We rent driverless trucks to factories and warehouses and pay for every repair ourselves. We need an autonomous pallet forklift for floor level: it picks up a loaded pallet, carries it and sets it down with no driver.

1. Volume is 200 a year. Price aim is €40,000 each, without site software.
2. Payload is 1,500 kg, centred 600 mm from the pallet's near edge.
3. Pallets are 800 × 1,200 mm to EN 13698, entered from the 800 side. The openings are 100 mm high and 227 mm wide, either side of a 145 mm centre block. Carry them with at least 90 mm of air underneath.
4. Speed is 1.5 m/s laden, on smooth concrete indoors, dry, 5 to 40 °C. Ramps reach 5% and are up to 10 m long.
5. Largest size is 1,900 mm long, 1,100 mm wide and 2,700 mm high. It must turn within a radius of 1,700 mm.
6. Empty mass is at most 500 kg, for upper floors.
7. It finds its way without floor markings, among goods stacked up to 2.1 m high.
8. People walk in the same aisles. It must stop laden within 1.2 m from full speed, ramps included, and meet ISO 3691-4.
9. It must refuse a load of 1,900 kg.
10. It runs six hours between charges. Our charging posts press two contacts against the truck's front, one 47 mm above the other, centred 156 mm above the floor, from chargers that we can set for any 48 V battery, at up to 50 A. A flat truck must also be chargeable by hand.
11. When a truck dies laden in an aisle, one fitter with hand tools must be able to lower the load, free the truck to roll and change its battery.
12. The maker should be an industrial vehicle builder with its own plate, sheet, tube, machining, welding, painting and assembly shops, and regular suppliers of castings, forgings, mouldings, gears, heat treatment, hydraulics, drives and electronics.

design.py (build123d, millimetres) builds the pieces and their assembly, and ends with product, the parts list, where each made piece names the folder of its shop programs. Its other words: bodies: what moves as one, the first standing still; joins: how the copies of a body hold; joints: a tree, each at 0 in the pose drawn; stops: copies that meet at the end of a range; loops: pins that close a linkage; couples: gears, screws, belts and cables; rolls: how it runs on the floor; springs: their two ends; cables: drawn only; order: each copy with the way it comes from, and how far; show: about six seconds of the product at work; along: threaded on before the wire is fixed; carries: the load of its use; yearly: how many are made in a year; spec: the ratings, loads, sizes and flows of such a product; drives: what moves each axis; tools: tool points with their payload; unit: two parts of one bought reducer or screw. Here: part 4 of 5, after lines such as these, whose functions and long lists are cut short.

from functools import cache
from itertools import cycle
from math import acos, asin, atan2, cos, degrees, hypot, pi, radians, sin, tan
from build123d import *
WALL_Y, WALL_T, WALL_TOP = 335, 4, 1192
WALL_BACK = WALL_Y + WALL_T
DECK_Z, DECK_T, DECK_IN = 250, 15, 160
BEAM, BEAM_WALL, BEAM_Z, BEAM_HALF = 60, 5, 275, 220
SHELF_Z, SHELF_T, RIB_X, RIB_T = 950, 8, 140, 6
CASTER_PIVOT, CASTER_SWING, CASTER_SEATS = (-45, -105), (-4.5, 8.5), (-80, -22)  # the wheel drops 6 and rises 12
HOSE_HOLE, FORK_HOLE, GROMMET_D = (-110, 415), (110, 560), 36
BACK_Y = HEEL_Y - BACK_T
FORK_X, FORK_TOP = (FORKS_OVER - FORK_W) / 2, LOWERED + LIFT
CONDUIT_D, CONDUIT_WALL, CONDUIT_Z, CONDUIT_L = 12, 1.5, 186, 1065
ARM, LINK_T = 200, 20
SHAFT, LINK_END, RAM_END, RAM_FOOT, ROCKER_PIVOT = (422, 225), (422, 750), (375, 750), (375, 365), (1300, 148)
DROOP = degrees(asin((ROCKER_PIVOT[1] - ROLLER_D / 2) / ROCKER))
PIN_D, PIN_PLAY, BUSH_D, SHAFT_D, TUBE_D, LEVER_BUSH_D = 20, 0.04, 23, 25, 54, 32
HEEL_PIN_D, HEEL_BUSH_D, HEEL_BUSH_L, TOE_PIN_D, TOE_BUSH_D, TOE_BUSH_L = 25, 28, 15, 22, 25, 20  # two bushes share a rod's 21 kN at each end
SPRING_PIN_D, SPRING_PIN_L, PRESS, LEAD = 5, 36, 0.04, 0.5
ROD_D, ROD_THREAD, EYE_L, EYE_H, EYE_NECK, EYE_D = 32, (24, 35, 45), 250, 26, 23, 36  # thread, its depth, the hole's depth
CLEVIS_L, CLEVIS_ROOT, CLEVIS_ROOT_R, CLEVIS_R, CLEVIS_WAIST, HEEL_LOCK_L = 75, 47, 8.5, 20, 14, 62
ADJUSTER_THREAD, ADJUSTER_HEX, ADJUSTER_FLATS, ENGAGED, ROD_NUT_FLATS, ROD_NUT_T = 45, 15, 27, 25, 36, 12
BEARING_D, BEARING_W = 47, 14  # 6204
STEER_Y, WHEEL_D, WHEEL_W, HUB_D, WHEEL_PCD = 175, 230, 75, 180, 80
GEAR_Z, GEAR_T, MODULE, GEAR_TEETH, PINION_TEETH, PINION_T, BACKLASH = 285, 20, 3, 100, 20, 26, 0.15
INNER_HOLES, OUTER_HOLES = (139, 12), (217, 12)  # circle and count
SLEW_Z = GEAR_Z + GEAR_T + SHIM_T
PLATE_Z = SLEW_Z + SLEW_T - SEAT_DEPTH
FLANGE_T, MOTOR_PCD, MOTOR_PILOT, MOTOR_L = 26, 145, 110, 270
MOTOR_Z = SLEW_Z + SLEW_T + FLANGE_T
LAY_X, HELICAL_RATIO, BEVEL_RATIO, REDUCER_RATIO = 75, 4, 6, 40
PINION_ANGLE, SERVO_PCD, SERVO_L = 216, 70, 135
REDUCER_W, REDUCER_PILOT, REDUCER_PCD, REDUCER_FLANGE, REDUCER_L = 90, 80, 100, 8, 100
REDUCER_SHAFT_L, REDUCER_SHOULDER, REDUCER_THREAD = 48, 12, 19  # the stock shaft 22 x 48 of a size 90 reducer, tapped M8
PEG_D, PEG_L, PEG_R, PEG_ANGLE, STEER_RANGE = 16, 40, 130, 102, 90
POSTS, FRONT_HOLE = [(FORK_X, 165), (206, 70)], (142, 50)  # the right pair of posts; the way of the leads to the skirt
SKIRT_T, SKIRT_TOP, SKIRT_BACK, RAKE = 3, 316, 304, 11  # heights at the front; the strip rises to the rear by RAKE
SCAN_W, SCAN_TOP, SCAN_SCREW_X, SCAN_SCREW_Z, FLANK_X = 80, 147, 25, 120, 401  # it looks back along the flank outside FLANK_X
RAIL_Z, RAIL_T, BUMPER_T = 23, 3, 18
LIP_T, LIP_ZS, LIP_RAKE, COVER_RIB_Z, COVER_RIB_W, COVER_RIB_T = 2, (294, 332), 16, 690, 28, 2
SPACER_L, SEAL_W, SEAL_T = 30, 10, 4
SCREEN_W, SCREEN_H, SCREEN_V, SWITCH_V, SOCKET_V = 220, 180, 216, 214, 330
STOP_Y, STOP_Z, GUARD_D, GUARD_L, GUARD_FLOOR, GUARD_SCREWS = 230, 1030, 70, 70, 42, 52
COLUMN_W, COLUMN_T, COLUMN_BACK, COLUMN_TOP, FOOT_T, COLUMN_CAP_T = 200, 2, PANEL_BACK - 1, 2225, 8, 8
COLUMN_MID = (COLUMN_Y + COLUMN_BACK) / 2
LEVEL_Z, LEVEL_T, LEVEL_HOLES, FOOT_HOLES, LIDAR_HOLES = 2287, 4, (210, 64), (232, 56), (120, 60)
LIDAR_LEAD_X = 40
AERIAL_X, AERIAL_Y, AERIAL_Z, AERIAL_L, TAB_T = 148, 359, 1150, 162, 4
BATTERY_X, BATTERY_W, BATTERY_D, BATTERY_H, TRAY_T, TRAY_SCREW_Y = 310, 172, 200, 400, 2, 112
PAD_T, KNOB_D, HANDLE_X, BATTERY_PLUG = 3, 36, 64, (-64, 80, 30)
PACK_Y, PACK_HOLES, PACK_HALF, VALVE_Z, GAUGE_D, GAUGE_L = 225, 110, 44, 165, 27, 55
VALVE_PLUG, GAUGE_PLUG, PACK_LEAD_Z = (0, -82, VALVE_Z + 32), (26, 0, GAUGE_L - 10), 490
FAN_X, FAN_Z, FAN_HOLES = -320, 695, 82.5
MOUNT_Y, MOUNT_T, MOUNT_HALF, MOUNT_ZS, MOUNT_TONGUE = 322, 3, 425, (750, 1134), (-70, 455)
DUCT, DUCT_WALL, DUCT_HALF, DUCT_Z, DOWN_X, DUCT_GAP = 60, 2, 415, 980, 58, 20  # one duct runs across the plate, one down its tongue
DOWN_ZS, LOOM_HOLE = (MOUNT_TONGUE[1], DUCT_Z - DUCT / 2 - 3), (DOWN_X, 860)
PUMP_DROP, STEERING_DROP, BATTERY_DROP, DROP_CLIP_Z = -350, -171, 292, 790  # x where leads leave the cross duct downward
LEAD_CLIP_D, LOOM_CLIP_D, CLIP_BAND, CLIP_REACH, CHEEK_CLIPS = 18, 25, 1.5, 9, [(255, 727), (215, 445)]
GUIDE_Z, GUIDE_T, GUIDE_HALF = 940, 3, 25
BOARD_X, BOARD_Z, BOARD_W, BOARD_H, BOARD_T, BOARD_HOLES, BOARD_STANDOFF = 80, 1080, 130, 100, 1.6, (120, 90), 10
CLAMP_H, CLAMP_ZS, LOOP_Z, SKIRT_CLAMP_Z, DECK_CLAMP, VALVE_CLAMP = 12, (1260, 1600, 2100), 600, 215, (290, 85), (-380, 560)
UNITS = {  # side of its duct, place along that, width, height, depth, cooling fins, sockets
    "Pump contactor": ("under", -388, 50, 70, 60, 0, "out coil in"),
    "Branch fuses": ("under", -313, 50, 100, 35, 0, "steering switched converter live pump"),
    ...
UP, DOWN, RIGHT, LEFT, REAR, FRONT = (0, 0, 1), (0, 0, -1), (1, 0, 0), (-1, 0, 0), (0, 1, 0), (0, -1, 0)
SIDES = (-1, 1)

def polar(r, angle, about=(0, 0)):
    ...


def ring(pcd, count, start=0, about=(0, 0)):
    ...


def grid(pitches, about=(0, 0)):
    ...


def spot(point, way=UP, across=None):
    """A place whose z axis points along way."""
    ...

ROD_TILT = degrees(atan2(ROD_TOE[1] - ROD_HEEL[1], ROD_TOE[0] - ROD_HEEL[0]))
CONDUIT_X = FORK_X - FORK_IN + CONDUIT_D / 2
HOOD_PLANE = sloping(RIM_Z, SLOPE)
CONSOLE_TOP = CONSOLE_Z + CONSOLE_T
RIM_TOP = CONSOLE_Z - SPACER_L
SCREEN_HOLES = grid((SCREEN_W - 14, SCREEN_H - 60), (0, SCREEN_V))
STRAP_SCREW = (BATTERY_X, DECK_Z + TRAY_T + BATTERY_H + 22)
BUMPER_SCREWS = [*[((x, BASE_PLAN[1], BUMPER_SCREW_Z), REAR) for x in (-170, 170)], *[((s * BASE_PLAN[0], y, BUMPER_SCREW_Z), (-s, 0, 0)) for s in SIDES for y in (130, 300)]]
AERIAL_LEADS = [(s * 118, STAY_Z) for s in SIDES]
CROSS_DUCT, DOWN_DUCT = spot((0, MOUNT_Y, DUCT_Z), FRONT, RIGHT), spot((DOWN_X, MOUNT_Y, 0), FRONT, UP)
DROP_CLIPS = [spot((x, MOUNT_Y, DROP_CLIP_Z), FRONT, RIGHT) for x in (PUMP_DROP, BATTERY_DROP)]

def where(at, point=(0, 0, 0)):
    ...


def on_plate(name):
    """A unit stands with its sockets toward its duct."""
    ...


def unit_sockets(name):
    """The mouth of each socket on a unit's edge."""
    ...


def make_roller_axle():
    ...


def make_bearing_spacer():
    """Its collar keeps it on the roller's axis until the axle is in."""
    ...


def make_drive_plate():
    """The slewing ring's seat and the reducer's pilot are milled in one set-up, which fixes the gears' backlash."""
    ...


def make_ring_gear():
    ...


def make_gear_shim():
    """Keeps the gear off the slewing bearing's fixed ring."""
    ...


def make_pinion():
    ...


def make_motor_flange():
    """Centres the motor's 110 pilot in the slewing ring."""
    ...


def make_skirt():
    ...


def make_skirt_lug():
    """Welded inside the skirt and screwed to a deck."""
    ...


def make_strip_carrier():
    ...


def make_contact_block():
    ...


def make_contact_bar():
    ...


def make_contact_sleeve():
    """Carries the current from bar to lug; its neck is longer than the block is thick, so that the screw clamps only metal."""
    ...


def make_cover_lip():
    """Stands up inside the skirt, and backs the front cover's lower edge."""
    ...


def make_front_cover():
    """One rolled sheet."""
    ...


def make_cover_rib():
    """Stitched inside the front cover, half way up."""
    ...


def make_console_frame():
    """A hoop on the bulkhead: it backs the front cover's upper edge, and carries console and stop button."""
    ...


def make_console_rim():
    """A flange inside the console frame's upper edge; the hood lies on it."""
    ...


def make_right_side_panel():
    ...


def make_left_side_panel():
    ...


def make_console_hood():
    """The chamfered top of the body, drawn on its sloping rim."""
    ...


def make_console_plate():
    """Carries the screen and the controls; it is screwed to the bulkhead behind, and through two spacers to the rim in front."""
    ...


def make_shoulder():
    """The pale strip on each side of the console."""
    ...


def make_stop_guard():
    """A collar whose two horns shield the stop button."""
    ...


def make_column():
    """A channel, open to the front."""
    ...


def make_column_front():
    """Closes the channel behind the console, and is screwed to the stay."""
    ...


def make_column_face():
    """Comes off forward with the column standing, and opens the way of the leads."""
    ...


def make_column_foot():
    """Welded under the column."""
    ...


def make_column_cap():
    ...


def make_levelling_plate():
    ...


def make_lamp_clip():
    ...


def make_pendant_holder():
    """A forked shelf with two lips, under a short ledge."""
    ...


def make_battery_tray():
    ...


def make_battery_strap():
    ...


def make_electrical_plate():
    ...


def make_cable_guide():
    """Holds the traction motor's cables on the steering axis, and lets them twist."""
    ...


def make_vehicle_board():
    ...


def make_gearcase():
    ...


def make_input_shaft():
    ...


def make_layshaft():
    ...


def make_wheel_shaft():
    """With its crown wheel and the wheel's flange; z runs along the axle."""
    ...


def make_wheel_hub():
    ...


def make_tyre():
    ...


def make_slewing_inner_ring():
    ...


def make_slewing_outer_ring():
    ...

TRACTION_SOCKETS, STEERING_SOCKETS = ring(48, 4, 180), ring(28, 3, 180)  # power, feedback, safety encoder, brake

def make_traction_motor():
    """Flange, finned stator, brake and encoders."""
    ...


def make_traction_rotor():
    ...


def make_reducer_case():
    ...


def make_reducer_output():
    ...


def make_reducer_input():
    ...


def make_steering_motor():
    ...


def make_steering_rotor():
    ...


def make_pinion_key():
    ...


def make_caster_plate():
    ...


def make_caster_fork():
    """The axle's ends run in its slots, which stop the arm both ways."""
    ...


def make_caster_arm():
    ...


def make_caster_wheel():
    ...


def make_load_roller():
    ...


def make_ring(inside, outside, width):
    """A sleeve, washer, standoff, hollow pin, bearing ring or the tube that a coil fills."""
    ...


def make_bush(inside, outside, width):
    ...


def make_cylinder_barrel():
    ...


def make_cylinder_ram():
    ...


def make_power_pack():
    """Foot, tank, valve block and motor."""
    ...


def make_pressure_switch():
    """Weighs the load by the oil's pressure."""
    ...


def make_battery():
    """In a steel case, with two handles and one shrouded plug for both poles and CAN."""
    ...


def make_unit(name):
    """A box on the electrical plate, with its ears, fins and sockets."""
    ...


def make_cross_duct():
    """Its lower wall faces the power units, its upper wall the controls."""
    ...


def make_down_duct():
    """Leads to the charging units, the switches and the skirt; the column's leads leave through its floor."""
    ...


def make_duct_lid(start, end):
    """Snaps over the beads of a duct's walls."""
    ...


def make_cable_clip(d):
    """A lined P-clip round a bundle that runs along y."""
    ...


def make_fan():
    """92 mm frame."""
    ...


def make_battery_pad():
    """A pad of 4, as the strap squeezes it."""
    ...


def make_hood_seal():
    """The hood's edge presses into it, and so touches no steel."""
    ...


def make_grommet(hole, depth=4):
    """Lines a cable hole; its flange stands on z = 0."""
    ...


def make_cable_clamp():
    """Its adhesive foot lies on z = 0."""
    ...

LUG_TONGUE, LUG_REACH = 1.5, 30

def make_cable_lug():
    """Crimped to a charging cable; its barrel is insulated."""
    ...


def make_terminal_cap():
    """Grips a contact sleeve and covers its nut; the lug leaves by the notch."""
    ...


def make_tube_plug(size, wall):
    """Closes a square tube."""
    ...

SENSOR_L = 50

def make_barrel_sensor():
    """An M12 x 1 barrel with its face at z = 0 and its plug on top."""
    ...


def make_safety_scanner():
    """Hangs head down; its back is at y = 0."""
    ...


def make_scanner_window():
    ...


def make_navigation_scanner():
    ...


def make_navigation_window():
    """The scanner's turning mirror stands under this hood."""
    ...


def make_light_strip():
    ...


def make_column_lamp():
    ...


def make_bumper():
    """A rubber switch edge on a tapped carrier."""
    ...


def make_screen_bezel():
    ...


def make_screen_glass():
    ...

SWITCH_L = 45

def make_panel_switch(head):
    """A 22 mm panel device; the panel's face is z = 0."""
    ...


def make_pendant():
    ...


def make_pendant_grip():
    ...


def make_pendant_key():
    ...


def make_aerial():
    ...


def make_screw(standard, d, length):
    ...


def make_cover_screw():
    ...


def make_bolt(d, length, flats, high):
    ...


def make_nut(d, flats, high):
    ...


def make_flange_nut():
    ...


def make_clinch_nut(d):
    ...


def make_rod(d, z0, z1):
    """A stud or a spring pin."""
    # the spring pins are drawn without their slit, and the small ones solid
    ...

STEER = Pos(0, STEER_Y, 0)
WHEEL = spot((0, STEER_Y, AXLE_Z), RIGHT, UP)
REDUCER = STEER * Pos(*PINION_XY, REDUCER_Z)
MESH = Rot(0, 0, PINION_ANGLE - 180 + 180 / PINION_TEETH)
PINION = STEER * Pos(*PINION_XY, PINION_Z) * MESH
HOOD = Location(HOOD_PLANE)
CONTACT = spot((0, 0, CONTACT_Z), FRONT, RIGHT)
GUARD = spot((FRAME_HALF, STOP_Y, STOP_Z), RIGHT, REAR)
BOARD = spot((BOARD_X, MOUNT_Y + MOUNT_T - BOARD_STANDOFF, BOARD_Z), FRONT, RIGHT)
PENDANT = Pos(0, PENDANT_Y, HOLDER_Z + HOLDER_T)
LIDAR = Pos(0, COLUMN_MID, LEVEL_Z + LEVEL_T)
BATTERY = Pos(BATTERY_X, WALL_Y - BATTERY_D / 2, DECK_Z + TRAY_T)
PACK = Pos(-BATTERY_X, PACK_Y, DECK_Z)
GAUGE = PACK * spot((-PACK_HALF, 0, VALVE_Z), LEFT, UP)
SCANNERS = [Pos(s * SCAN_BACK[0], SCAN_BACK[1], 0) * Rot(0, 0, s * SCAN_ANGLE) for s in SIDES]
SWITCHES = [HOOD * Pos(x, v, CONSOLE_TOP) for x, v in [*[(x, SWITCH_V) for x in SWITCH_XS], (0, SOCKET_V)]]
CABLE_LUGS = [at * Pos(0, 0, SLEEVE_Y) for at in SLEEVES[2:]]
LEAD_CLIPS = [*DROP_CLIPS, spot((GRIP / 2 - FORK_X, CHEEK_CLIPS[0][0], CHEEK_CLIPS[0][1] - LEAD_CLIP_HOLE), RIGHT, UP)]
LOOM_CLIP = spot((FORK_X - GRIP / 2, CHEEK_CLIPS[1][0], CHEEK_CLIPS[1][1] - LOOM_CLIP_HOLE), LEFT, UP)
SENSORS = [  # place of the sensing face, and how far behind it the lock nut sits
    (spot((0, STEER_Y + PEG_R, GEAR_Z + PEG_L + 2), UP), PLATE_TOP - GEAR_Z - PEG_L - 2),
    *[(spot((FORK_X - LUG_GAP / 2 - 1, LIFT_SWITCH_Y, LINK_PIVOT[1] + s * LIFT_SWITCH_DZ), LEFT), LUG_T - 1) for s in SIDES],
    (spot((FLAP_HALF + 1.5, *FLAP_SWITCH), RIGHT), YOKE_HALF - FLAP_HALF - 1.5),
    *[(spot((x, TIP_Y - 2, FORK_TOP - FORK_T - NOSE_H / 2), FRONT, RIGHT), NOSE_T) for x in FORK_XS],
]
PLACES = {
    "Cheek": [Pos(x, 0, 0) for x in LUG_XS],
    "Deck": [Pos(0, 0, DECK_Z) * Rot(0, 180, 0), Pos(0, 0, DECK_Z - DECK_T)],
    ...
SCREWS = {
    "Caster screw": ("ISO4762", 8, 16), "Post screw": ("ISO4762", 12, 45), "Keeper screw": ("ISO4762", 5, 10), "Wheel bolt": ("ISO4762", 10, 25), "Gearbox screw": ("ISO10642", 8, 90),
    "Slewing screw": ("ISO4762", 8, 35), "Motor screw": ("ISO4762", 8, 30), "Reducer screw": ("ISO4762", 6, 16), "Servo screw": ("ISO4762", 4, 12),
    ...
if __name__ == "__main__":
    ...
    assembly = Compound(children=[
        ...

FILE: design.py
        *[at * make_roller_axle() for at in PLACES["Roller axle"]],  # Roller axle
        *[at * make_rod(SPRING_PIN_D + PRESS, -SPRING_PIN_L / 2, SPRING_PIN_L / 2) for at in PLACES["Spring pin"]],  # Spring pin
        *[at * make_bush(PIN_D, BUSH_D + PRESS, LINK_T) for at in PLACES["Pivot bush"]],  # Pivot bush
        *[at * make_bush(HEEL_PIN_D, HEEL_BUSH_D + PRESS, HEEL_BUSH_L) for at in PLACES["Heel bush"]],  # Heel bush
        *[at * make_bush(TOE_PIN_D, TOE_BUSH_D + PRESS, TOE_BUSH_L) for at in PLACES["Toe bush"]],  # Toe bush
        *[at * make_load_roller() for at in PLACES["Load roller"]],  # Load roller
        *[at * make_ring(PIN_D, 28.6, BEARING_W) for at in PLACES["Roller bearing inner ring"]],  # Roller bearing inner ring
        *[at * make_ring(29.2, BEARING_D, BEARING_W) for at in PLACES["Roller bearing outer ring"]],  # Roller bearing outer ring

        *[at * make_bearing_spacer() for at in PLACES["Bearing spacer"]],  # Bearing spacer
        Pos(0, *RAM_FOOT) * make_cylinder_barrel(),  # Cylinder barrel-1
        Pos(0, *RAM_FOOT) * make_cylinder_ram(),  # Cylinder ram-1
        PACK * make_power_pack(),  # Power pack-1
        GAUGE * make_pressure_switch(),  # Pressure switch-1
        *[at * make_screw(*SCREWS["Pack screw"]) for at in PLACES["Pack screw"]],  # Pack screw
        *[at * make_caster_plate() for at in PLACES["Caster plate"]],  # Caster plate
        *[at * make_caster_fork() for at in PLACES["Caster fork"]],  # Caster fork
        *[at * make_caster_arm() for at in PLACES["Caster arm"]],  # Caster arm
        *[at * make_ring(32, 44, CASTER_SEATS[1] - CASTER_SEATS[0]) for at in PLACES["Caster spring"]],  # Caster spring
        *[at * make_caster_wheel() for at in PLACES["Caster wheel"]],  # Caster wheel
        *[at * make_screw(*SCREWS["Caster screw"]) for at in PLACES["Caster screw"]],  # Caster screw
        *[at * make_screw(*SCREWS["Post screw"]) for at in PLACES["Post screw"]],  # Post screw
        STEER * Pos(0, 0, PLATE_Z) * make_drive_plate(),  # Drive plate-1
        STEER * Pos(0, 0, SLEW_Z) * make_slewing_outer_ring(),  # Slewing outer ring-1
        STEER * Pos(0, 0, SLEW_Z) * make_slewing_inner_ring(),  # Slewing inner ring-1
        *[at * make_screw(*SCREWS["Slewing screw"]) for at in PLACES["Slewing screw"]],  # Slewing screw
        STEER * Pos(0, 0, GEAR_Z) * make_ring_gear(),  # Ring gear-1
        STEER * Pos(0, 0, GEAR_Z + GEAR_T) * make_gear_shim(),  # Gear shim-1
        *[at * make_ring(10, PEG_D + PRESS, PEG_L) for at in PLACES["Steering peg"]],  # Steering peg
        STEER * make_gearcase(),  # Gearcase-1
        STEER * make_input_shaft(),  # Input shaft-1
        STEER * Pos(LAY_X, 0, 0) * make_layshaft(),  # Layshaft-1
        WHEEL * make_wheel_shaft(),  # Wheel shaft-1
        WHEEL * make_wheel_hub(),  # Wheel hub-1
        WHEEL * make_tyre(),  # Tyre-1
        *[at * make_screw(*SCREWS["Wheel bolt"]) for at in PLACES["Wheel bolt"]],  # Wheel bolt
        STEER * Pos(0, 0, MOTOR_Z - FLANGE_T) * make_motor_flange(),  # Motor flange-1
        *[at * make_screw(*SCREWS["Gearbox screw"]) for at in PLACES["Gearbox screw"]],  # Gearbox screw
        STEER * Pos(0, 0, MOTOR_Z) * make_traction_motor(),  # Traction motor-1
        STEER * Pos(0, 0, MOTOR_Z) * make_traction_rotor(),  # Traction rotor-1
        *[at * make_screw(*SCREWS["Motor screw"]) for at in PLACES["Motor screw"]],  # Motor screw
        REDUCER * make_reducer_case(),  # Reducer case-1
        REDUCER * MESH * make_reducer_output(),  # Reducer output-1
        REDUCER * make_reducer_input(),  # Reducer input-1
        *[at * make_screw(*SCREWS["Reducer screw"]) for at in PLACES["Reducer screw"]],  # Reducer screw
        PINION * make_pinion(),  # Pinion-1
        REDUCER * MESH * make_pinion_key(),  # Pinion key-1
        PINION * Pos(0, 0, -3) * make_ring(8.4, 28, 3),  # Pinion washer-1
        PINION * spot((0, 0, -3), DOWN) * make_screw(*SCREWS["Pinion screw"]),  # Pinion screw-1
        REDUCER * Pos(0, 0, REDUCER_L) * make_steering_motor(),  # Steering motor-1
        REDUCER * Pos(0, 0, REDUCER_L) * make_steering_rotor(),  # Steering rotor-1
        *[at * make_screw(*SCREWS["Servo screw"]) for at in PLACES["Servo screw"]],  # Servo screw
        *[at * make_barrel_sensor() for at in PLACES["Proximity switch"]],  # Proximity switch
        *[at * make_barrel_sensor() for at in PLACES["Fork tip sensor"]],  # Fork tip sensor
        *[at * make_nut(12, 18, 6) for at in PLACES["Sensor nut"]],  # Sensor nut
        *[at * make_safety_scanner() for at in PLACES["Safety scanner"]],  # Safety scanner
        *[at * make_scanner_window() for at in PLACES["Safety scanner window"]],  # Safety scanner window
        *[at * make_screw(*SCREWS["Scanner screw"]) for at in PLACES["Scanner screw"]],  # Scanner screw
        Pos(0, 0, 0) * make_bumper(),  # Bumper-1
        *[at * make_screw(*SCREWS["Bumper screw"]) for at in PLACES["Bumper screw"]],  # Bumper screw
        Pos(0, 0, 0) * make_skirt(),  # Skirt-1
        *[at * make_skirt_lug() for at in PLACES["Skirt lug"]],  # Skirt lug
        *[at * make_screw(*SCREWS["Skirt screw"]) for at in PLACES["Skirt screw"]],  # Skirt screw
        Pos(0, 0, 0) * make_strip_carrier(),  # Strip carrier-1
        Pos(0, 0, 0) * make_light_strip(),  # Light strip-1
        CONTACT * make_contact_block(),  # Contact block-1
        *[at * make_contact_bar() for at in PLACES["Contact bar"]],  # Contact bar
        *[at * make_screw(*SCREWS["Contact screw"]) for at in PLACES["Contact screw"]],  # Contact screw
        *[at * make_contact_sleeve() for at in PLACES["Contact sleeve"]],  # Contact sleeve
        *[at * make_ring(6.4, 14, 1.5) for at in PLACES["Contact washer"]],  # Contact washer
        *[at * make_nut(6, 10, 5.2) for at in PLACES["Contact nut"]],  # Contact nut
        *[at * make_cable_lug() for at in PLACES["Cable lug"]],  # Cable lug
        *[at * make_terminal_cap() for at in PLACES["Terminal cap"]],  # Terminal cap
        *[at * make_clinch_nut(4) for at in PLACES["Block nut"]],  # Block nut
        *[at * make_screw(*SCREWS["Block screw"]) for at in PLACES["Block screw"]],  # Block screw
        Pos(0, 0, 0) * make_cover_lip(),  # Cover lip-1
        Pos(0, 0, 0) * make_console_frame(),  # Console frame-1
        HOOD * Pos(0, 0, RIM_TOP) * make_console_rim(),  # Console rim-1
        HOOD * make_hood_seal(),  # Hood seal-1
        *[at * make_clinch_nut(5) for at in PLACES["Frame nut"]],  # Frame nut
        *[at * make_screw(*SCREWS["Frame screw"]) for at in PLACES["Frame screw"]],  # Frame screw
        Pos(0, 0, 0) * make_front_cover(),  # Front cover-1
        Pos(0, 0, COVER_RIB_Z) * make_cover_rib(),  # Cover rib-1
        *[at * make_clinch_nut(5) for at in PLACES["Cover nut"]],  # Cover nut
        *[at * make_cover_screw() for at in PLACES["Cover screw"]],  # Cover screw
        GUARD * make_stop_guard(),  # Stop guard-1
        GUARD * Pos(0, 0, GUARD_FLOOR) * make_panel_switch("mushroom"),  # Emergency stop button-1
        *[at * make_screw(*SCREWS["Guard screw"]) for at in PLACES["Guard screw"]],  # Guard screw
        Pos(0, 0, 0) * make_left_side_panel(),  # Left side panel-1
        Pos(0, 0, 0) * make_right_side_panel(),  # Right side panel-1
        *[at * make_clinch_nut(6) for at in PLACES["Wall nut"]],  # Wall nut
        *[at * make_screw(*SCREWS["Panel screw"]) for at in PLACES["Panel screw"]],  # Panel screw
        HOOD * make_console_hood(),  # Console hood-1
        HOOD * make_console_plate(),  # Console plate-1
        *[at * make_shoulder() for at in PLACES["Shoulder"]],  # Shoulder
        *[at * make_rod(4, 0, 12) for at in PLACES["Console stud"]],  # Console stud
        *[at * make_flange_nut() for at in PLACES["Console nut"]],  # Console nut
        *[at * make_nut(4, 7, SPACER_L) for at in PLACES["Console spacer"]],  # Console spacer
        *[at * make_screw(*SCREWS["Spacer screw"]) for at in PLACES["Spacer screw"]],  # Spacer screw
        *[at * make_screw(*SCREWS["Console screw"]) for at in PLACES["Console screw"]],  # Console screw
        HOOD * Pos(0, SCREEN_V, CONSOLE_TOP) * make_screen_bezel(),  # Touchscreen-1
        HOOD * Pos(0, SCREEN_V, CONSOLE_TOP) * make_screen_glass(),  # Touchscreen glass-1
        *[at * make_screw(*SCREWS["Screen screw"]) for at in PLACES["Screen screw"]],  # Screen screw
        SWITCHES[0] * make_panel_switch("buzzer"),  # Buzzer-1
        SWITCHES[1] * make_panel_switch("key"),  # Key switch-1
        SWITCHES[2] * make_panel_switch("knob"),  # Mode switch-1
        SWITCHES[3] * make_panel_switch("button"),  # Pause button-1
        SWITCHES[4] * make_panel_switch("button"),  # Start button-1
        SWITCHES[5] * make_panel_switch("button"),  # Reset button-1
        SWITCHES[6] * make_panel_switch("socket"),  # Pendant socket-1
        *[at * make_nut(22, 26, 6) for at in PLACES["Ring nut"]],  # Ring nut
        Pos(0, 0, 0) * make_column(),  # Column-1
        Pos(0, 0, 0) * make_column_front(),  # Column front-1
        Pos(0, 0, 0) * make_column_face(),  # Column face-1
        Pos(0, COLUMN_MID, SHELF_Z) * make_column_foot(),  # Column foot-1
        Pos(0, COLUMN_MID, COLUMN_TOP) * make_column_cap(),  # Column cap-1
        *[at * make_clinch_nut(4) for at in PLACES["Column nut"]],  # Column nut
        *[at * make_cable_clamp() for at in PLACES["Cable clamp"]],  # Cable clamp
        *[at * make_screw(*SCREWS["Face screw"]) for at in PLACES["Face screw"]],  # Face screw
        *[at * make_screw(*SCREWS["Foot screw"]) for at in PLACES["Foot screw"]],  # Foot screw
        *[at * make_clinch_nut(6) for at in PLACES["Stay nut"]],  # Stay nut
        *[at * make_screw(*SCREWS["Stay screw"]) for at in PLACES["Stay screw"]],  # Stay screw
        *[at * make_column_lamp() for at in PLACES["Column lamp"]],  # Column lamp
        *[at * make_lamp_clip() for at in PLACES["Lamp clip"]],  # Lamp clip
        *[at * make_screw(*SCREWS["Clip screw"]) for at in PLACES["Clip screw"]],  # Clip screw
        *[at * make_bolt(8, 70, 13, 5.3) for at in PLACES["Levelling screw"]],  # Levelling screw
        *[at * make_nut(8, 13, 6.8) for at in PLACES["Levelling nut"]],  # Levelling nut
        Pos(0, COLUMN_MID, LEVEL_Z) * make_levelling_plate(),  # Levelling plate-1
        LIDAR * make_navigation_scanner(),  # Navigation scanner-1
        LIDAR * make_navigation_window(),  # Navigation scanner window-1
        *[at * make_screw(*SCREWS["Lidar screw"]) for at in PLACES["Lidar screw"]],  # Lidar screw
        Pos(0, 0, 0) * make_pendant_holder(),  # Pendant holder-1
        *[at * make_clinch_nut(4) for at in PLACES["Holder nut"]],  # Holder nut
        *[at * make_screw(*SCREWS["Holder screw"]) for at in PLACES["Holder screw"]],  # Holder screw
        PENDANT * make_pendant(),  # Pendant-1
        PENDANT * make_pendant_grip(),  # Pendant grip-1
        *[at * make_pendant_key() for at in PLACES["Pendant key"]],  # Pendant key
        PENDANT * spot((-19, 0, 74), FRONT) * make_pendant_key(),  # Pendant red key-1
        PENDANT * spot((19, 0, 74), FRONT) * make_pendant_key(),  # Pendant green key-1
        *[at * make_aerial() for at in PLACES["Aerial"]],  # Aerial
        *[at * make_nut(12, 18, 6) for at in PLACES["Aerial nut"]],  # Aerial nut
        Pos(BATTERY_X, 0, DECK_Z) * make_battery_tray(),  # Battery tray-1
        BATTERY * make_battery(),  # Battery-1
        *[at * make_battery_pad() for at in PLACES["Battery pad"]],  # Battery pad
        Pos(BATTERY_X, 0, DECK_Z) * make_battery_strap(),  # Battery strap-1
        *[at * make_screw(*SCREWS["Tray screw"]) for at in PLACES["Tray screw"]],  # Tray screw
        spot((STRAP_SCREW[0], WALL_Y - TRAY_T, STRAP_SCREW[1]), FRONT) * make_screw(*SCREWS["Strap screw"]),  # Strap screw-1
        spot((FAN_X, WALL_Y, FAN_Z), FRONT, RIGHT) * make_fan(),  # Fan-1
        *[at * make_screw(*SCREWS["Fan screw"]) for at in PLACES["Fan screw"]],  # Fan screw
        Pos(0, MOUNT_Y, 0) * make_electrical_plate(),  # Electrical plate-1
        *[at * make_ring(6, 8.7, WALL_BACK - MOUNT_Y - MOUNT_T) for at in PLACES["Plate standoff"]],  # Plate standoff
        *[at * make_screw(*SCREWS["Plate screw"]) for at in PLACES["Plate screw"]],  # Plate screw
        on_plate("Pump contactor") * make_unit("Pump contactor"),  # Pump contactor-1
        on_plate("Branch fuses") * make_unit("Branch fuses"),  # Branch fuses-1
        on_plate("Steering drive") * make_unit("Steering drive"),  # Steering drive-1
        on_plate("Traction drive") * make_unit("Traction drive"),  # Traction drive-1
        on_plate("Converter") * make_unit("Converter"),  # Converter-1
        on_plate("Main contactor") * make_unit("Main contactor"),  # Main contactor-1
        on_plate("Charge contactor") * make_unit("Charge contactor"),  # Charge contactor-1
        on_plate("Fuse holder") * make_unit("Fuse holder"),  # Fuse holder-1
        on_plate("Isolator") * make_unit("Isolator"),  # Isolator-1
        on_plate("Navigation computer") * make_unit("Navigation computer"),  # Navigation computer-1
        on_plate("Safety controller") * make_unit("Safety controller"),  # Safety controller-1
        on_plate("Radio") * make_unit("Radio"),  # Radio-1
        on_plate("Speaker") * make_unit("Speaker"),  # Speaker-1
        on_plate("Precharge unit") * make_unit("Precharge unit"),  # Precharge unit-1
        on_plate("Charge diode") * make_unit("Charge diode"),  # Charge diode-1
        on_plate("Charging socket") * make_unit("Charging socket"),  # Charging socket-1
        on_plate("Negative bar") * make_unit("Negative bar"),  # Negative bar-1
        Pos(0, 0, 0) * make_cable_guide(),  # Cable guide-1
        *[at * make_screw(*SCREWS["Unit screw"]) for at in PLACES["Unit screw"]],  # Unit screw
        CROSS_DUCT * make_cross_duct(),  # Cross duct-1
        DOWN_DUCT * make_down_duct(),  # Down duct-1
        CROSS_DUCT * make_duct_lid(-DUCT_HALF, DUCT_HALF),  # Cross duct lid-1
        DOWN_DUCT * make_duct_lid(*DOWN_ZS),  # Down duct lid-1
        *[at * make_screw(*SCREWS["Duct screw"]) for at in PLACES["Duct screw"]],  # Duct screw
        *[at * make_cable_clip(LEAD_CLIP_D) for at in PLACES["Lead clip"]],  # Lead clip
        LOOM_CLIP * make_cable_clip(LOOM_CLIP_D),  # Loom clip-1
        *[at * make_screw(*SCREWS["Cable clip screw"]) for at in PLACES["Cable clip screw"]],  # Cable clip screw
        BOARD * make_vehicle_board(),  # Vehicle board-1
        *[at * make_ring(3, 4.2, BOARD_STANDOFF) for at in PLACES["Board standoff"]],  # Board standoff
        *[at * make_screw(*SCREWS["Board screw"]) for at in PLACES["Board screw"]],  # Board screw
        *[at * make_grommet(GROMMET_D) for at in PLACES["Grommet"]],  # Grommet
        Pos(0, COLUMN_MID, COLUMN_TOP + COLUMN_CAP_T) * make_grommet(30),  # Cap grommet-1
        *[at * make_grommet(10) for at in PLACES["Lead grommet"]],  # Lead grommet
        *[at * make_tube_plug(BEAM, BEAM_WALL) for at in PLACES["Beam plug"]],  # Beam plug
    ])


# ---------------------------------------------------------------- aids for the product's lists

def each(*names):
    """The copies of these pieces; ("Name", 1, 3) picks by number."""
    picks = [n if isinstance(n, tuple) else (n, *range(1, len(PLACES.get(n, [0])) + 1)) for n in names]
    return [f"{name}-{k}" for name, *numbers in picks for k in numbers]


def put(names, way=None, travel=60):
    names = each(*names) if isinstance(names, list) else [names] if names[0] == "@" else each(names)
    return {"put": names, "from": list(way), "travel": travel} if way else {"put": names}


def put_by(names, *path):
    """Comes in by several straight moves, listed from its place outward."""
    return {"put": each(*names), "path": [list(move) for move in path]}


def group(name, *steps):
    return {"group": name, "steps": list(steps)}


def join(how, *pairs):
    """Each pair is two lists of pieces; the copies of the longer one are shared out evenly among the other's."""
    joins = []
    for pair in pairs:
        few, many = sorted((each(side) if not isinstance(side, list) else each(*side) for side in pair), key=len)
        joins += [[copy, few[k * len(few) // len(many)], how] for k, copy in enumerate(many)]
    return joins


def tapped(d, pitch, points, way, depth, male=False):
    return [{"male": male, "d": d, "pitch": pitch, "from": list(p), "to": list(Vector(p) + Vector(way) * depth)} for p in points]


def made(material, finish, *names, **more):
    return {name: {"folder": name.lower().replace(" ", "_"), "material": material, "finish": finish, **more} for name in names}


def bought(what, finish, grams, **more):
    return {"bought": what, "finish": finish, "grams": grams, **more}


def cable(d, colour, *way):
    """A cable through corner points, which it rounds; a body's name moves the points after it to that body."""
    body, stops = "frame", []
    for item in way:
        if isinstance(item, str):
            body = item
        elif not stops or (Vector(item) - stops[-1][1]).length > 1:
            stops.append((body, Vector(item)))
    stops[1:-1] = [b for a, b, c in zip(stops, stops[1:], stops[2:]) if (b[1] - a[1]).get_angle(c[1] - b[1]) > 0.5]
    legs = [b[1] - a[1] for a, b in zip(stops, stops[1:])]
    through = [(stops[0][0], stops[0][1], legs[0])]
    for k, (before, after) in enumerate(zip(legs, legs[1:]), 1):
        room = min(before.length * (0.9 if k == 1 else 0.48), after.length * (0.9 if k == len(legs) - 1 else 0.48))
        reach = min(room, max(4 * d, 4 * d * tan(radians(before.get_angle(after) / 2))))
        through += [(stops[k][0], stops[k][1] - before.normalized() * reach, before), (stops[k][0], stops[k][1] + after.normalized() * reach, after)]
    through.append((stops[-1][0], stops[-1][1], legs[-1]))
    return {"d": d, "finish": colour + " rubber", "through": [[b, [round(v, 1) for v in p], [round(v, 3) for v in t.normalized()]] for b, p, t in through]}


PLUG_PITCH, PLUG_ROW = 12.5, 41
BOARD_PLUGS = {name: ((k - (len(row) - 1) / 2) * PLUG_PITCH, v) for v, row in (
    (-PLUG_ROW, ["supply", "home", "lift low", "lift high", "flap", "left tip", "right tip", "CAN in", "CAN out"]),
    (PLUG_ROW, [None, "requests", None, "strip", "left lamp", "right lamp", "speaker", "fan"])) for k, name in enumerate(row) if name}


LANES = cycle((-1, 0.5, -0.5, 1, 0))  # cables take the ducts' width in turn
DUCT_MID_Y, OVER_DUCT, UNDER_DUCT = MOUNT_Y - DUCT / 2, DUCT_Z + DUCT / 2 + 10, DUCT_Z - DUCT / 2 - 10
FRONT_LEADS = {"plus": (4.6, -5.5), "minus": (-4.6, -5.5), "right": (7.5, 3), "left": (-7.5, 3), "strip": (2.2, 6), "bumper": (-2.2, 6)}  # places in their bundle


def socket(name, key):
    """The way from a duct's wall to a socket on the electrical plate."""
    if name != "Vehicle board":
        return [where(on_plate(name), unit_sockets(name)[key])]
    u, v = BOARD_PLUGS[key]
    x, y, z = where(BOARD, (u, v, 22 if v < 0 else 38))
    return [(x, y, OVER_DUCT - 10), (x, y, z), where(BOARD, (u, v, BOARD_T))]


def across_plate(a, b, d, lane):
    """The corners of a cable in the cross duct, between two points at its walls."""
    if (a[2] - DUCT_Z) * (b[2] - DUCT_Z) < 0 and abs(a[0] - b[0]) < 8 * d:
        return [(*p[:2], (p[2] + DUCT_Z) / 2) for p in (a, b)]
    return [(*p[:2], DUCT_Z + lane) for p in (a, b)]


def feed(d, colour, start, *way):
    """A cable from a socket of the electrical plate, through the ducts, and on along the given points."""
    lead, lane = socket(*start), next(LANES) * max(DUCT / 2 - 2.8 * d, 0)
    ends = lead[0], way[0]
    x = ends[1][0] if abs(ends[1][0] - DOWN_X) < DUCT / 2 else DOWN_X + lane
    down = [[(x, *p[1:])] if p[2] < UNDER_DUCT - 1 else [] for p in ends]
    walls = [(x, p[1], UNDER_DUCT) if turn else p for p, turn in zip(ends, down)]
    return cable(d, colour, *lead[::-1], *down[0], *([] if all(down) else across_plate(*walls, d, lane)), *down[1], *way)


def patch(d, colour, a, b):
    """A cable between two sockets of the electrical plate."""
    return feed(d, colour, a, *socket(*b))


def rising(point, z):
    """Comes straight down or up from the height z onto a terminal."""
    return (*point[:2], z), point


def through_clip(at, d, u, v, length):
    """Two points on either side of a P-clip, off its middle by u and v."""
    return [where(at, (u, s * length, d / 2 + CLIP_BAND + v)) for s in (1, -1)]


def drop(k, u, v):
    """Down from the cross duct between two units, and through a clip."""
    x, y = where(DROP_CLIPS[k])[0] + u, MOUNT_Y - 24 - v
    return (x, y, UNDER_DUCT), (x, y, DROP_CLIP_Z + 65), *through_clip(DROP_CLIPS[k], LEAD_CLIP_D, u, v, 22)


def to_battery(u, v):
    x, y, high = BATTERY_PLUG
    return *drop(1, u, v), *rising(where(BATTERY, (x + 2 * u, y + v, BATTERY_H + high)), 715)


def to_pump(s):
    return *drop(0, 3.6 * s, 3), *rising(where(PACK, (25 * s, -20, 374)), 725)


def to_pack(u, v, dx):
    """Down the bulkhead behind the power pack, through a clamp."""
    x = VALVE_CLAMP[0] + dx
    return *drop(0, u, v), (x, 300, 745), *[(x, WALL_Y - CLAMP_H / 2, z) for z in (VALVE_CLAMP[1] + 60, PACK_LEAD_Z)]


def to_steering_motor(k):
    u, v = polar(4.2, 120 * k)
    x, y, z = where(LEAD_CLIPS[2], (u, 0, LEAD_CLIP_D / 2 + CLIP_BAND + v))
    down = [(STEERING_DROP + v, DUCT_MID_Y + u, height) for height in (UNDER_DUCT, 788)]
    return *down, (x, DUCT_MID_Y + u, 760), (x, DUCT_MID_Y + u, z), (x, y - 50, z), *rising(where(REDUCER, (*STEERING_SOCKETS[k], REDUCER_L + SERVO_L + 12)), z - 15)


def to_traction_motor(k):
    """Arches over the guide, then hangs down the steering axis, where it can twist."""
    (x, y), top = TRACTION_SOCKETS[k], MOTOR_Z + MOTOR_L + 16
    u, v, lane = 0.4 * x, y / 3, MOUNT_Y - 44
    arch = (u, lane - v, OVER_DUCT), (u, lane - v, 1075 - v), (u, STEER_Y + v, 1075 - v), (u, STEER_Y + v, GUIDE_Z - 50)
    return *arch, "steered unit", (1.6 * x, STEER_Y + 1.6 * y, top + 130), *rising((x, STEER_Y + y, top), top + 50)


def to_front(name):
    """Out of the down duct's foot, through a clip on the right cheek and down through the drive plate, clear of the gear."""
    u, v = FRONT_LEADS[name]
    x, y, z = where(LOOM_CLIP, (v, 0, LOOM_CLIP_D / 2 + CLIP_BAND - u))
    hole = FRONT_HOLE[0] + u, FRONT_HOLE[1] - v
    return (DOWN_X + u, DUCT_MID_Y - v, z), (x, y + 55, z), (x, y - 50, z), (*hole, z), (*hole, GEAR_Z + 10)


def to_bar(name, k):
    x, y, z = where(CABLE_LUGS[k], (LUG_REACH, 0, 4.1))
    return *to_front(name), (FRONT_HOLE[0] + 10 - 14 * k, y + 12, z + 60), (FRONT_HOLE[0] + 10 - 14 * k, y, z), (x, y, z)


def to_scanner(s, name):
    """Along the skirt if it is the left one, and under the deck."""
    under_deck, along_skirt = DECK_Z - DECK_T - CLAMP_H / 2, [(x, SKIRT_T + CLAMP_H / 2, SKIRT_CLAMP_Z) for x in (130, -130)]
    way = along_skirt if s < 0 else [(FRONT_HOLE[0] + 6, FRONT_HOLE[1], under_deck)]
    return (*to_front(name), *way, *[(s * (DECK_CLAMP[0] + dx), DECK_CLAMP[1], under_deck) for dx in (-40, 30)],
            *rising(where(SCANNERS[s > 0], (0, -SCAN_W / 2, SCAN_TOP + 10)), under_deck - 10))


def up_column(x, z):
    """Through the down duct's floor, the bulkhead and the shelf, and up the column's rear wall through its clamps."""
    hole_x, hole_z, wall = LOOM_HOLE[0] + x, LOOM_HOLE[1], COLUMN_BACK - COLUMN_T - CLAMP_H / 2
    return (hole_x, DUCT_MID_Y, hole_z), (hole_x, 375, hole_z), (x, COLUMN_MID, 920), (x, COLUMN_MID, 1000), (x, wall, 1100), (x, wall, z)


def to_lidar(s):
    return (*up_column(s * 3.5, CLAMP_ZS[-1] + 30), (s * 5, COLUMN_MID, COLUMN_TOP - 35), (s * 5, COLUMN_MID, COLUMN_TOP + 20),
            *rising(where(LIDAR, (s * LIDAR_LEAD_X, 0, -8)), LEVEL_Z - 20))


def to_console(x, *way):
    """Up from the cross duct between two units."""
    return (x, DUCT_MID_Y, OVER_DUCT), (x, DUCT_MID_Y, OVER_DUCT + 10), (x, MOUNT_Y - 85, OVER_DUCT + 25), *way


def to_aerial(s):
    start = where(on_plate("Radio"), (-s * 16, -UNITS["Radio"][3] / 2 - 10, 24))
    (x, z), loop = AERIAL_LEADS[s > 0], AERIAL_Z - 34
    return (start, (*start[:2], z - 14), (x - s * 20, start[1], z - 14), (x, start[1] + 12, z), (x, AERIAL_Y, z), (x, AERIAL_Y, loop),
            *rising((s * AERIAL_X, AERIAL_Y, AERIAL_Z - 10), loop))


def to_load_frame(dx):
    """Through the bulkhead, over a loop between two clamps that follows the lift, and down the back plate."""
    x, z, near, far = FORK_HOLE[0] + dx, FORK_HOLE[1], WALL_BACK + CLAMP_H / 2, BACK_Y - CLAMP_H / 2
    return (x, DUCT_MID_Y - dx, z), (x, near, z), (x, near, LOOP_Z + 40), "load frame", (x, far, LOOP_Z + 100), (x, far, 340)


def down_fork(s):
    x, y = s * CONDUIT_X, BACK_Y - CLAMP_H / 2
    return (x, y, 270), (x, y, CONDUIT_Z), (x, 1560, CONDUIT_Z), (s * FORK_X, 1600, 178), where(SENSORS[5 if s > 0 else 4][0], (0, 0, SENSOR_L))


def under(k, dv=0):
    """The terminals of a console device, and a point below them."""
    return where(SWITCHES[k], (0, dv, -SWITCH_L)), where(SWITCHES[k], (0, dv, -SWITCH_L - 30))


def hinge(name, on, moves, at, axis=RIGHT, **more):
    return {"name": name, "type": "hinge", "on": on, "moves": moves, "at": list(at), "axis": list(axis), **more}


def loop(a, b, x, point):
    return {"between": [a, b], "at": [x, *point], "axis": list(RIGHT)}


def rocker_steps(k):
    """Roller and push rod are pinned to a rocker on the bench."""
    first, second, along, to_heel = 2 * k - 1, 2 * k, polar(1, -DROOP), Vector(0, *polar(-1, ROD_TILT))
    bearing = lambda n: [("Roller bearing inner ring", n), ("Roller bearing outer ring", n)]
    return group(
        f"rocker {k}",
        put([("Rocker", k)]), put([("Pivot bush", 6 + first), ("Toe bush", first)], LEFT), put([("Pivot bush", 6 + second), ("Toe bush", second)], RIGHT),
        group(f"roller {k}", put([("Load roller", k)]), put(bearing(first), LEFT), put([("Bearing spacer", k)], RIGHT, 100), put(bearing(second), RIGHT)),
        put(f"@roller {k}", (0, *along), 120), put([("Roller axle", k)], RIGHT, 150), put([("Spring pin", 4 + k)], (0, -along[1], along[0])),
        group(f"rod {k}", put([("Push rod", k)]), put([("Rod eye", k)], REAR),
              group(f"adjuster {k}", put([("Rod adjuster", k)]), put([("Left-hand nut", k)], to_heel), put([("Rod nut", k)], -to_heel)), put(f"@adjuster {k}", to_heel),
              group(f"clevis {k}", put([("Clevis", k)]), put([("Heel bush", first)], LEFT), put([("Heel bush", second)], RIGHT)), put(f"@clevis {k}", to_heel)),
        put(f"@rod {k}", UP, 80), put([("Toe pin", k)], RIGHT, 110), put([("Spring pin", k)], (0, *polar(1, ROD_TILT + 90))))


def pin_steps(k, way, travel):
    return put([("Link pin", k)], way, travel), put([("Keeper screw", k)], way, travel)


WHITE, BLACK, DARK, ZINC = "#dcdae6 paint", "#23232e paint", "#3a3c42 paint", "zinc steel"
SIDE_NAMES = ((1, "left", -FORK_X), (2, "right", FORK_X))
CONSOLE_UP, CONSOLE_DOWN = tuple(HOOD_PLANE.z_dir), tuple(-HOOD_PLANE.z_dir)
GEARBOX = "helical and bevel wheel gearbox 24:1, 400 N m braking, oil bath, tapered roller bearings and lip seal"
DRIVE_WHEEL = "polyurethane drive wheel 230 x 75 on an iron centre, five bolts"
TRACTION = "servo motor 48 V 1.5 kW 3000 rpm 4.8 N m with encoder, safety encoder and two-stage spring-applied brake of 16 N m with release switches and latching hand release"
REDUCER_NAME = "planetary reducer 40:1, flange 90, pilot 80, shaft 22 x 48, 3.2 kN radial"
SERVO = "servo motor 48 V 400 W 3000 rpm 1.27 N m with encoder and multi-turn absolute safety encoder"
SLEWING = "crossed roller slewing bearing RU178X, 115 x 240 x 28, sealed"
CYLINDER = "single-acting hydraulic cylinder, bore 50, stroke 120, 12 MPa, with bushed eyes"
CASTER = "spring-loaded swivel castor 100 x 40, polyurethane, 300 kg, 60 N/mm, 480 N at 190 high"

SAFETY_SCANNER = "safety laser scanner 24 V 6 W, 270 degrees, 3 m, type 3 to IEC 61496, PL d, two safety outputs, switched fields"
LIDAR_NAME = "navigation laser scanner 24 V 10 W, 360 degrees, 30 m, Ethernet"
SCREEN = "touchscreen 9 inch 24 V 8 W"
PENDANT_NAME = "hand pendant 24 V, four keys, with spiral cord"
LOCKED = ("Pinion screw", "Unit screw", "Caster screw", "Keeper screw", "Tray screw", "Pack screw", "Wheel bolt", "Foot screw", "Stay screw", "Post screw", "Cable clip screw",
          "Slewing screw", "Gearbox screw", "Reducer screw")
DUCT_LENGTHS = (("Cross", 2 * DUCT_HALF), ("Down", DOWN_ZS[1] - DOWN_ZS[0]))
PANEL_THREAD = tapped(22, 1, [(0, 0, 0)], DOWN, 14, True)
BARREL_THREAD = tapped(12, 1, [(0, 0, 0)], UP, SENSOR_L - 12, True)

product = {
    "name": "Driverless pallet truck",
    "yearly": 200,
    "pieces": {
        **made("mild steel S235", WHITE, "Base plate", "Bulkhead", "Cheek", "Caster bracket", "Left scan liner", "Right scan liner", "Bumper rail", "Cross beam", "Foot lug", "Shelf",
               "Deck", "Drive post", "Column rib", "Column stay", "Aerial tab", "Skirt", "Skirt lug", "Cover lip", "Left side panel", "Right side panel", "Column", "Column front", "Column foot"),
        **made("mild steel S235", WHITE, "Column cap", threads=tapped(8, 1.25, [(x, y, 0) for x, y in grid(LEVEL_HOLES)], UP, COLUMN_CAP_T)),
        **made("mild steel S235", DARK, "Fork nose", "Conduit", "Head beam", "Flap yoke", "Levelling plate"),
        **made("structural steel S355", DARK, "Back plate", "Side plate", "Heel bar", "Fork", "Heel gusset", "Ram lug", "Link lug", "Doubler", "Lever tube", "Crank", "Upper link", "Drive plate"),
        **made("structural steel S355", ZINC, "Rod eye"),
        **made("structural steel S355", ZINC, "Push rod", threads=tapped(24, 3, [(0, 0, 0)], DOWN, ROD_THREAD[1])),
        **made("steel C45", ZINC, "Clevis", threads=tapped(24, 3, [(0, CLEVIS_L, 0)], FRONT, CLEVIS_L - CLEVIS_ROOT)),
        **made("alloy steel 42CrMo4", "blackened steel", "Link pin", "Heel pin", "Toe pin", "Pivot pin", "Roller axle", "Lever shaft", "Ring gear", "Pinion"),
        **made("cast steel", DARK, "Rocker"),
        **made("mild steel S235", ZINC, "Bearing spacer", "Gear shim", "Electrical plate", "Cable guide", "Pallet flap"),
        **made("stainless steel 304", "stainless steel", "Flap spring"),
        **made("aluminium 6061-T6", "aluminium", "Motor flange"),
        **made("aluminium 5052-H32", "#e4e0e2 paint", "Shoulder"),
        **made("steel DC01", BLACK, "Front cover", "Cover rib", "Console frame", "Console rim", "Strip carrier"),
        **made("steel DC01", "#4a4656 paint", "Console plate", "Column face"),
        **made("steel DC01", "#a9a9bd paint", "Pendant holder"),
        **made("galvanised steel DX51D", ZINC, "Battery tray", "Battery strap"),
        **made("ABS", "#34323f plastic", "Console hood"),
        **made("PA12", "#e8d52a plastic", "Stop guard"),
        **made("PA12", "black plastic", "Lamp clip"),
        **made("phenolic laminate", "#23965a plastic", "Contact block"),
        **made("copper", "copper", "Contact bar", "Contact sleeve"),
        **made("FR4", "green plastic", "Vehicle board"),
        "Gearcase": bought(GEARBOX, "#55606b paint", 12500, material="cast iron", threads=tapped(8, 1.25, [(x, y, GEAR_Z) for x, y in ring(*INNER_HOLES)], DOWN, 17)),
        "Input shaft": bought(GEARBOX, "steel", 700),
        "Layshaft": bought(GEARBOX, "steel", 1800),
        "Wheel shaft": bought(GEARBOX, "steel", 3800, threads=tapped(10, 1.5, [(x, y, 10) for x, y in ring(WHEEL_PCD, 5)], UP, 15)),
        "Wheel hub": bought(DRIVE_WHEEL, "black paint", 5000, material="cast iron"),
        "Tyre": bought(DRIVE_WHEEL, "#b5442a rubber", 1500, material="TPU"),
        "Traction motor": bought(TRACTION, "black paint", 9200),
        "Traction rotor": bought(TRACTION, "steel", 3000),
        "Slewing inner ring": bought(SLEWING, "steel", 2600),
        "Slewing outer ring": bought(SLEWING, "steel", 4200),
        "Reducer case": bought(REDUCER_NAME, "aluminium", 1600, threads=tapped(4, 0.7, [(x, y, REDUCER_L) for x, y in ring(SERVO_PCD, 4, 45)], DOWN, 10)),
        "Reducer output": bought(REDUCER_NAME, "steel", 750, threads=tapped(8, 1.25, [(0, 0, -REDUCER_SHAFT_L)], UP, REDUCER_THREAD)),
        "Reducer input": bought(REDUCER_NAME, "steel", 200),
        "Steering motor": bought(SERVO, "black paint", 1000),
        "Steering rotor": bought(SERVO, "steel", 400),
        "Pinion key": bought("DIN 6885 key 6 x 6 x 28", "steel", 8),
        "Pinion washer": bought("shaft end washer 8.4 x 28 x 3", ZINC, 13),
        "Steering peg": bought("ISO 8752 spring pin 16 x 40", "blackened steel", 37),
        "Lever bush": bought("graphite-plugged bronze bush 25 x 32 x 30", "bronze", 80, material="phosphor bronze"),
        "Pivot bush": bought("steel-backed PTFE dry bush 20 x 23 x 20, ISO 3547", "steel", 15),
        "Heel bush": bought("steel-backed PTFE dry bush 25 x 28 x 15, ISO 3547", "steel", 14),
        "Toe bush": bought("steel-backed PTFE dry bush 22 x 25 x 20, ISO 3547", "steel", 17),
        "Spring pin": bought("ISO 8752 spring pin 5 x 36", "blackened steel", 3.5),
        "Flap pin": bought("ISO 8752 spring pin 8 x 120", "blackened steel", 28),
        "Rod adjuster": bought("turnbuckle stud M24 x 105, right and left hand, 8.8, hexagon 27", ZINC, 340,
                               threads=[*tapped(24, 3, [(0, 0, 0)], DOWN, ADJUSTER_THREAD, True), *tapped(24, 3, [(0, 0, ADJUSTER_HEX)], UP, ADJUSTER_THREAD, True)]),
        "Rod nut": {"bought": "ISO4035 M24"},
        "Left-hand nut": bought("thin nut M24, left-hand, DIN 439", ZINC, 65, threads=tapped(24, 3, [(0, 0, 0)], UP, ROD_NUT_T)),
        "Load roller": bought("polyurethane load roller 80 x 93 on a steel core", "#b5442a plastic", 1100),
        "Roller bearing inner ring": {"bought": "BEARING 6204"},
        "Roller bearing outer ring": {"bought": "BEARING 6204"},
        "Caster plate": bought(CASTER, ZINC, 500),
        "Caster fork": bought(CASTER, ZINC, 1100),
        "Caster arm": bought(CASTER, ZINC, 700),
        "Caster spring": bought(CASTER, "#2a5db0 paint", 160, material="spring steel"),
        "Caster wheel": bought(CASTER, "#b5442a plastic", 950),
        "Cylinder barrel": bought(CYLINDER, "black paint", 2700),
        "Cylinder ram": bought(CYLINDER, "chrome", 1700),
        "Power pack": bought("hydraulic power pack 48 V 1.2 kW 5 l/min, with tank, check valve, relief valve sealed at 11 MPa, and 24 V lowering valve with flow control and hand knob", "#3b4046 paint", 12000,
                             threads=tapped(14, 1.5, [(-PACK_HALF, 0, VALVE_Z)], RIGHT, 14)),
        "Pressure switch": bought("hydraulic pressure switch 24 V with two contacts, set to 4 and 9.8 MPa, M14 x 1.5", ZINC, 150, threads=tapped(14, 1.5, [(0, 0, 0)], DOWN, 12, True)),
        "Battery": bought("lithium iron phosphate battery 51.2 V 40 Ah with protection (BMS), thermistor, CAN and shrouded 160 A plug", "#2f5f9e paint", 24000),
        "Traction drive": bought("servo drive 48 V 40 A, 100 A peak, 24 V logic supply, CAN, safe torque off", "aluminium", 1300),
        "Steering drive": bought("servo drive 48 V 12 A, 30 A peak, 24 V logic supply, CAN, safe torque off", "aluminium", 500),
        "Converter": bought("DC-DC converter 48 V to 24 V 240 W with remote on/off", "aluminium", 700),
        "Main contactor": bought("safety contactor 48 V 150 A, 24 V coil with suppressor, mirror contact", "black plastic", 450),
        "Pump contactor": bought("contactor 48 V 80 A, 24 V coil with suppressor, auxiliary contact", "black plastic", 350),
        "Charge contactor": bought("contactor 48 V 80 A, 24 V coil with suppressor, auxiliary contact", "black plastic", 350),
        "Precharge unit": bought("precharge unit 48 V: 24 V relay, 47 ohm 25 W resistor and 2 A fuse", "black plastic", 150),
        "Charge diode": bought("ideal diode module 80 V 80 A, with two inputs", "aluminium", 200),
        "Charging socket": bought("panel charging socket 60 V 50 A, shrouded, with pilot contacts and cap", "black plastic", 120),
        "Negative bar": bought("covered busbar 150 A, seven ways", "black plastic", 200),
        "Fuse holder": bought("ANL fuse 125 A in its holder", "#c9772b plastic", 120),
        "Branch fuses": bought("fuse block with cover, 58 V: 50 A, 30 A and 10 A", "#c9772b plastic", 180),
        "Isolator": bought("battery isolator switch 48 V 200 A", "#b32821 plastic", 250),
        "Navigation computer": bought("fanless navigation computer 24 V 25 W, Ethernet and CAN", "#30343a paint", 1400),
        "Safety controller": bought("two-channel safety controller 24 V 8 W with speed and position monitor for two encoders, and two two-pole brake outputs, one buffered", "#e3c51c plastic", 600),
        "Radio": bought("industrial WLAN client 24 V 4 W with two aerial sockets", "#7d838a paint", 250),
        "Speaker": bought("voice alarm speaker 24 V 5 W", "black plastic", 150),
        "Fan": bought("fan 92 x 25, 24 V 2 W", "black plastic", 100),
        "Aerial": bought("WLAN whip aerial, M12 stud", "black plastic", 40, threads=tapped(12, 1, [(0, 0, 0)], DOWN, 10, True)),
        "Aerial nut": {"bought": "ISO4035 M12x1"},
        "Proximity switch": bought("inductive proximity switch M12, flush, range 4 mm, 24 V PNP", "nickel", 25, threads=BARREL_THREAD),
        "Fork tip sensor": bought("photoelectric sensor M12, 24 V PNP", "nickel", 25, threads=BARREL_THREAD),
        "Sensor nut": {"bought": "ISO4035 M12x1"},
        "Safety scanner": bought(SAFETY_SCANNER, "#55555e plastic", 420, threads=tapped(4, 0.7, [(s * SCAN_SCREW_X, 0, SCAN_SCREW_Z) for s in SIDES], FRONT, 8)),
        "Safety scanner window": bought(SAFETY_SCANNER, "black plastic", 80),
        "Navigation scanner": bought(LIDAR_NAME, "#9c1530 paint", 700, threads=tapped(5, 0.8, [(x, y, 0) for x, y in grid(LIDAR_HOLES)], UP, 11)),
        "Navigation scanner window": bought(LIDAR_NAME, "#1b1216 plastic", 250),
        "Bumper": bought("safety switch edge 18 x 21 on a tapped carrier, bent to order", "#45434c plastic", 900,
                         threads=[t for p, inward in BUMPER_SCREWS for t in tapped(5, 0.8, [Vector(p) - Vector(inward) * RAIL_T], -Vector(inward), 11)]),
        "Light strip": bought("flexible LED light strip 40 x 4, 24 V 20 W, self-adhesive", "#22e67c plastic", 300),
        "Column lamp": bought("LED light bar 24 V 5 W", "#4fe69a plastic", 110),
        "Touchscreen": bought(SCREEN, "#2c3140 plastic", 900, threads=tapped(4, 0.7, [(x, v - SCREEN_V, 0) for x, v in SCREEN_HOLES], UP, 7)),
        "Touchscreen glass": bought(SCREEN, "#86d8e4 plastic", 150),
        "Buzzer": bought("22 mm flashing buzzer 24 V", "#e8a65c plastic", 35, threads=PANEL_THREAD),
        "Key switch": bought("22 mm key switch 60 V, two poles, with two keys", "chrome", 70, threads=PANEL_THREAD),
        "Mode switch": bought("22 mm selector switch 24 V", "black plastic", 45, threads=PANEL_THREAD),
        "Pause button": bought("22 mm push button 24 V, red", "#e0507a plastic", 40, threads=PANEL_THREAD),
        "Start button": bought("22 mm push button 24 V, green", "#63c7ae plastic", 40, threads=PANEL_THREAD),
        "Reset button": bought("22 mm push button 24 V, grey", "#77757f plastic", 40, threads=PANEL_THREAD),
        "Emergency stop button": bought("22 mm emergency stop button, two channels", "#d2281e plastic", 80, threads=PANEL_THREAD),
        "Pendant socket": bought("22 mm panel socket with keyed elbow plug", "#8a8c99 plastic", 50, threads=PANEL_THREAD),
        "Ring nut": bought("ring nut M22 x 1", "black plastic", 3, threads=tapped(22, 1, [(0, 0, 0)], UP, 6)),
        "Pendant": bought(PENDANT_NAME, "#ead3c4 plastic", 320),
        "Pendant grip": bought(PENDANT_NAME, "#858b8e plastic", 130),
        "Pendant key": bought(PENDANT_NAME, "black plastic", 4),
        "Pendant red key": bought(PENDANT_NAME, "#c4552b plastic", 4),
        "Pendant green key": bought(PENDANT_NAME, "#cfe3cf plastic", 4),
        **{name: bought(f"push-in cable grommet for a {hole} hole", "black rubber", hole / 12, material="TPE") for name, hole in (("Grommet", GROMMET_D), ("Cap grommet", 30), ("Lead grommet", 10))},
        **{f"{name} duct": bought(f"slotted wiring duct 60 x 60, cut to {length:g}", "#8d9096 plastic", length * 0.4, material="PVC") for name, length in DUCT_LENGTHS},
        **{f"{name} duct lid": bought(f"lid for wiring duct 60, cut to {length:g}", "#8d9096 plastic", length * 0.15, material="PVC") for name, length in DUCT_LENGTHS},
        **{f"{name} clip": bought(f"rubber-lined P-clip {d} x 12, DIN 3016", ZINC, d / 2) for name, d in (("Lead", LEAD_CLIP_D), ("Loom", LOOM_CLIP_D))},
        "Beam plug": bought(f"ribbed plug for square tube {BEAM}", "black plastic", 15, material="LDPE"),
        "Battery pad": bought("self-adhesive sponge rubber pad 70 x 120 x 4", "black rubber", 6, material="foam"),
        "Hood seal": bought("self-adhesive sponge rubber strip 10 x 4", "black rubber", 9, material="foam"),
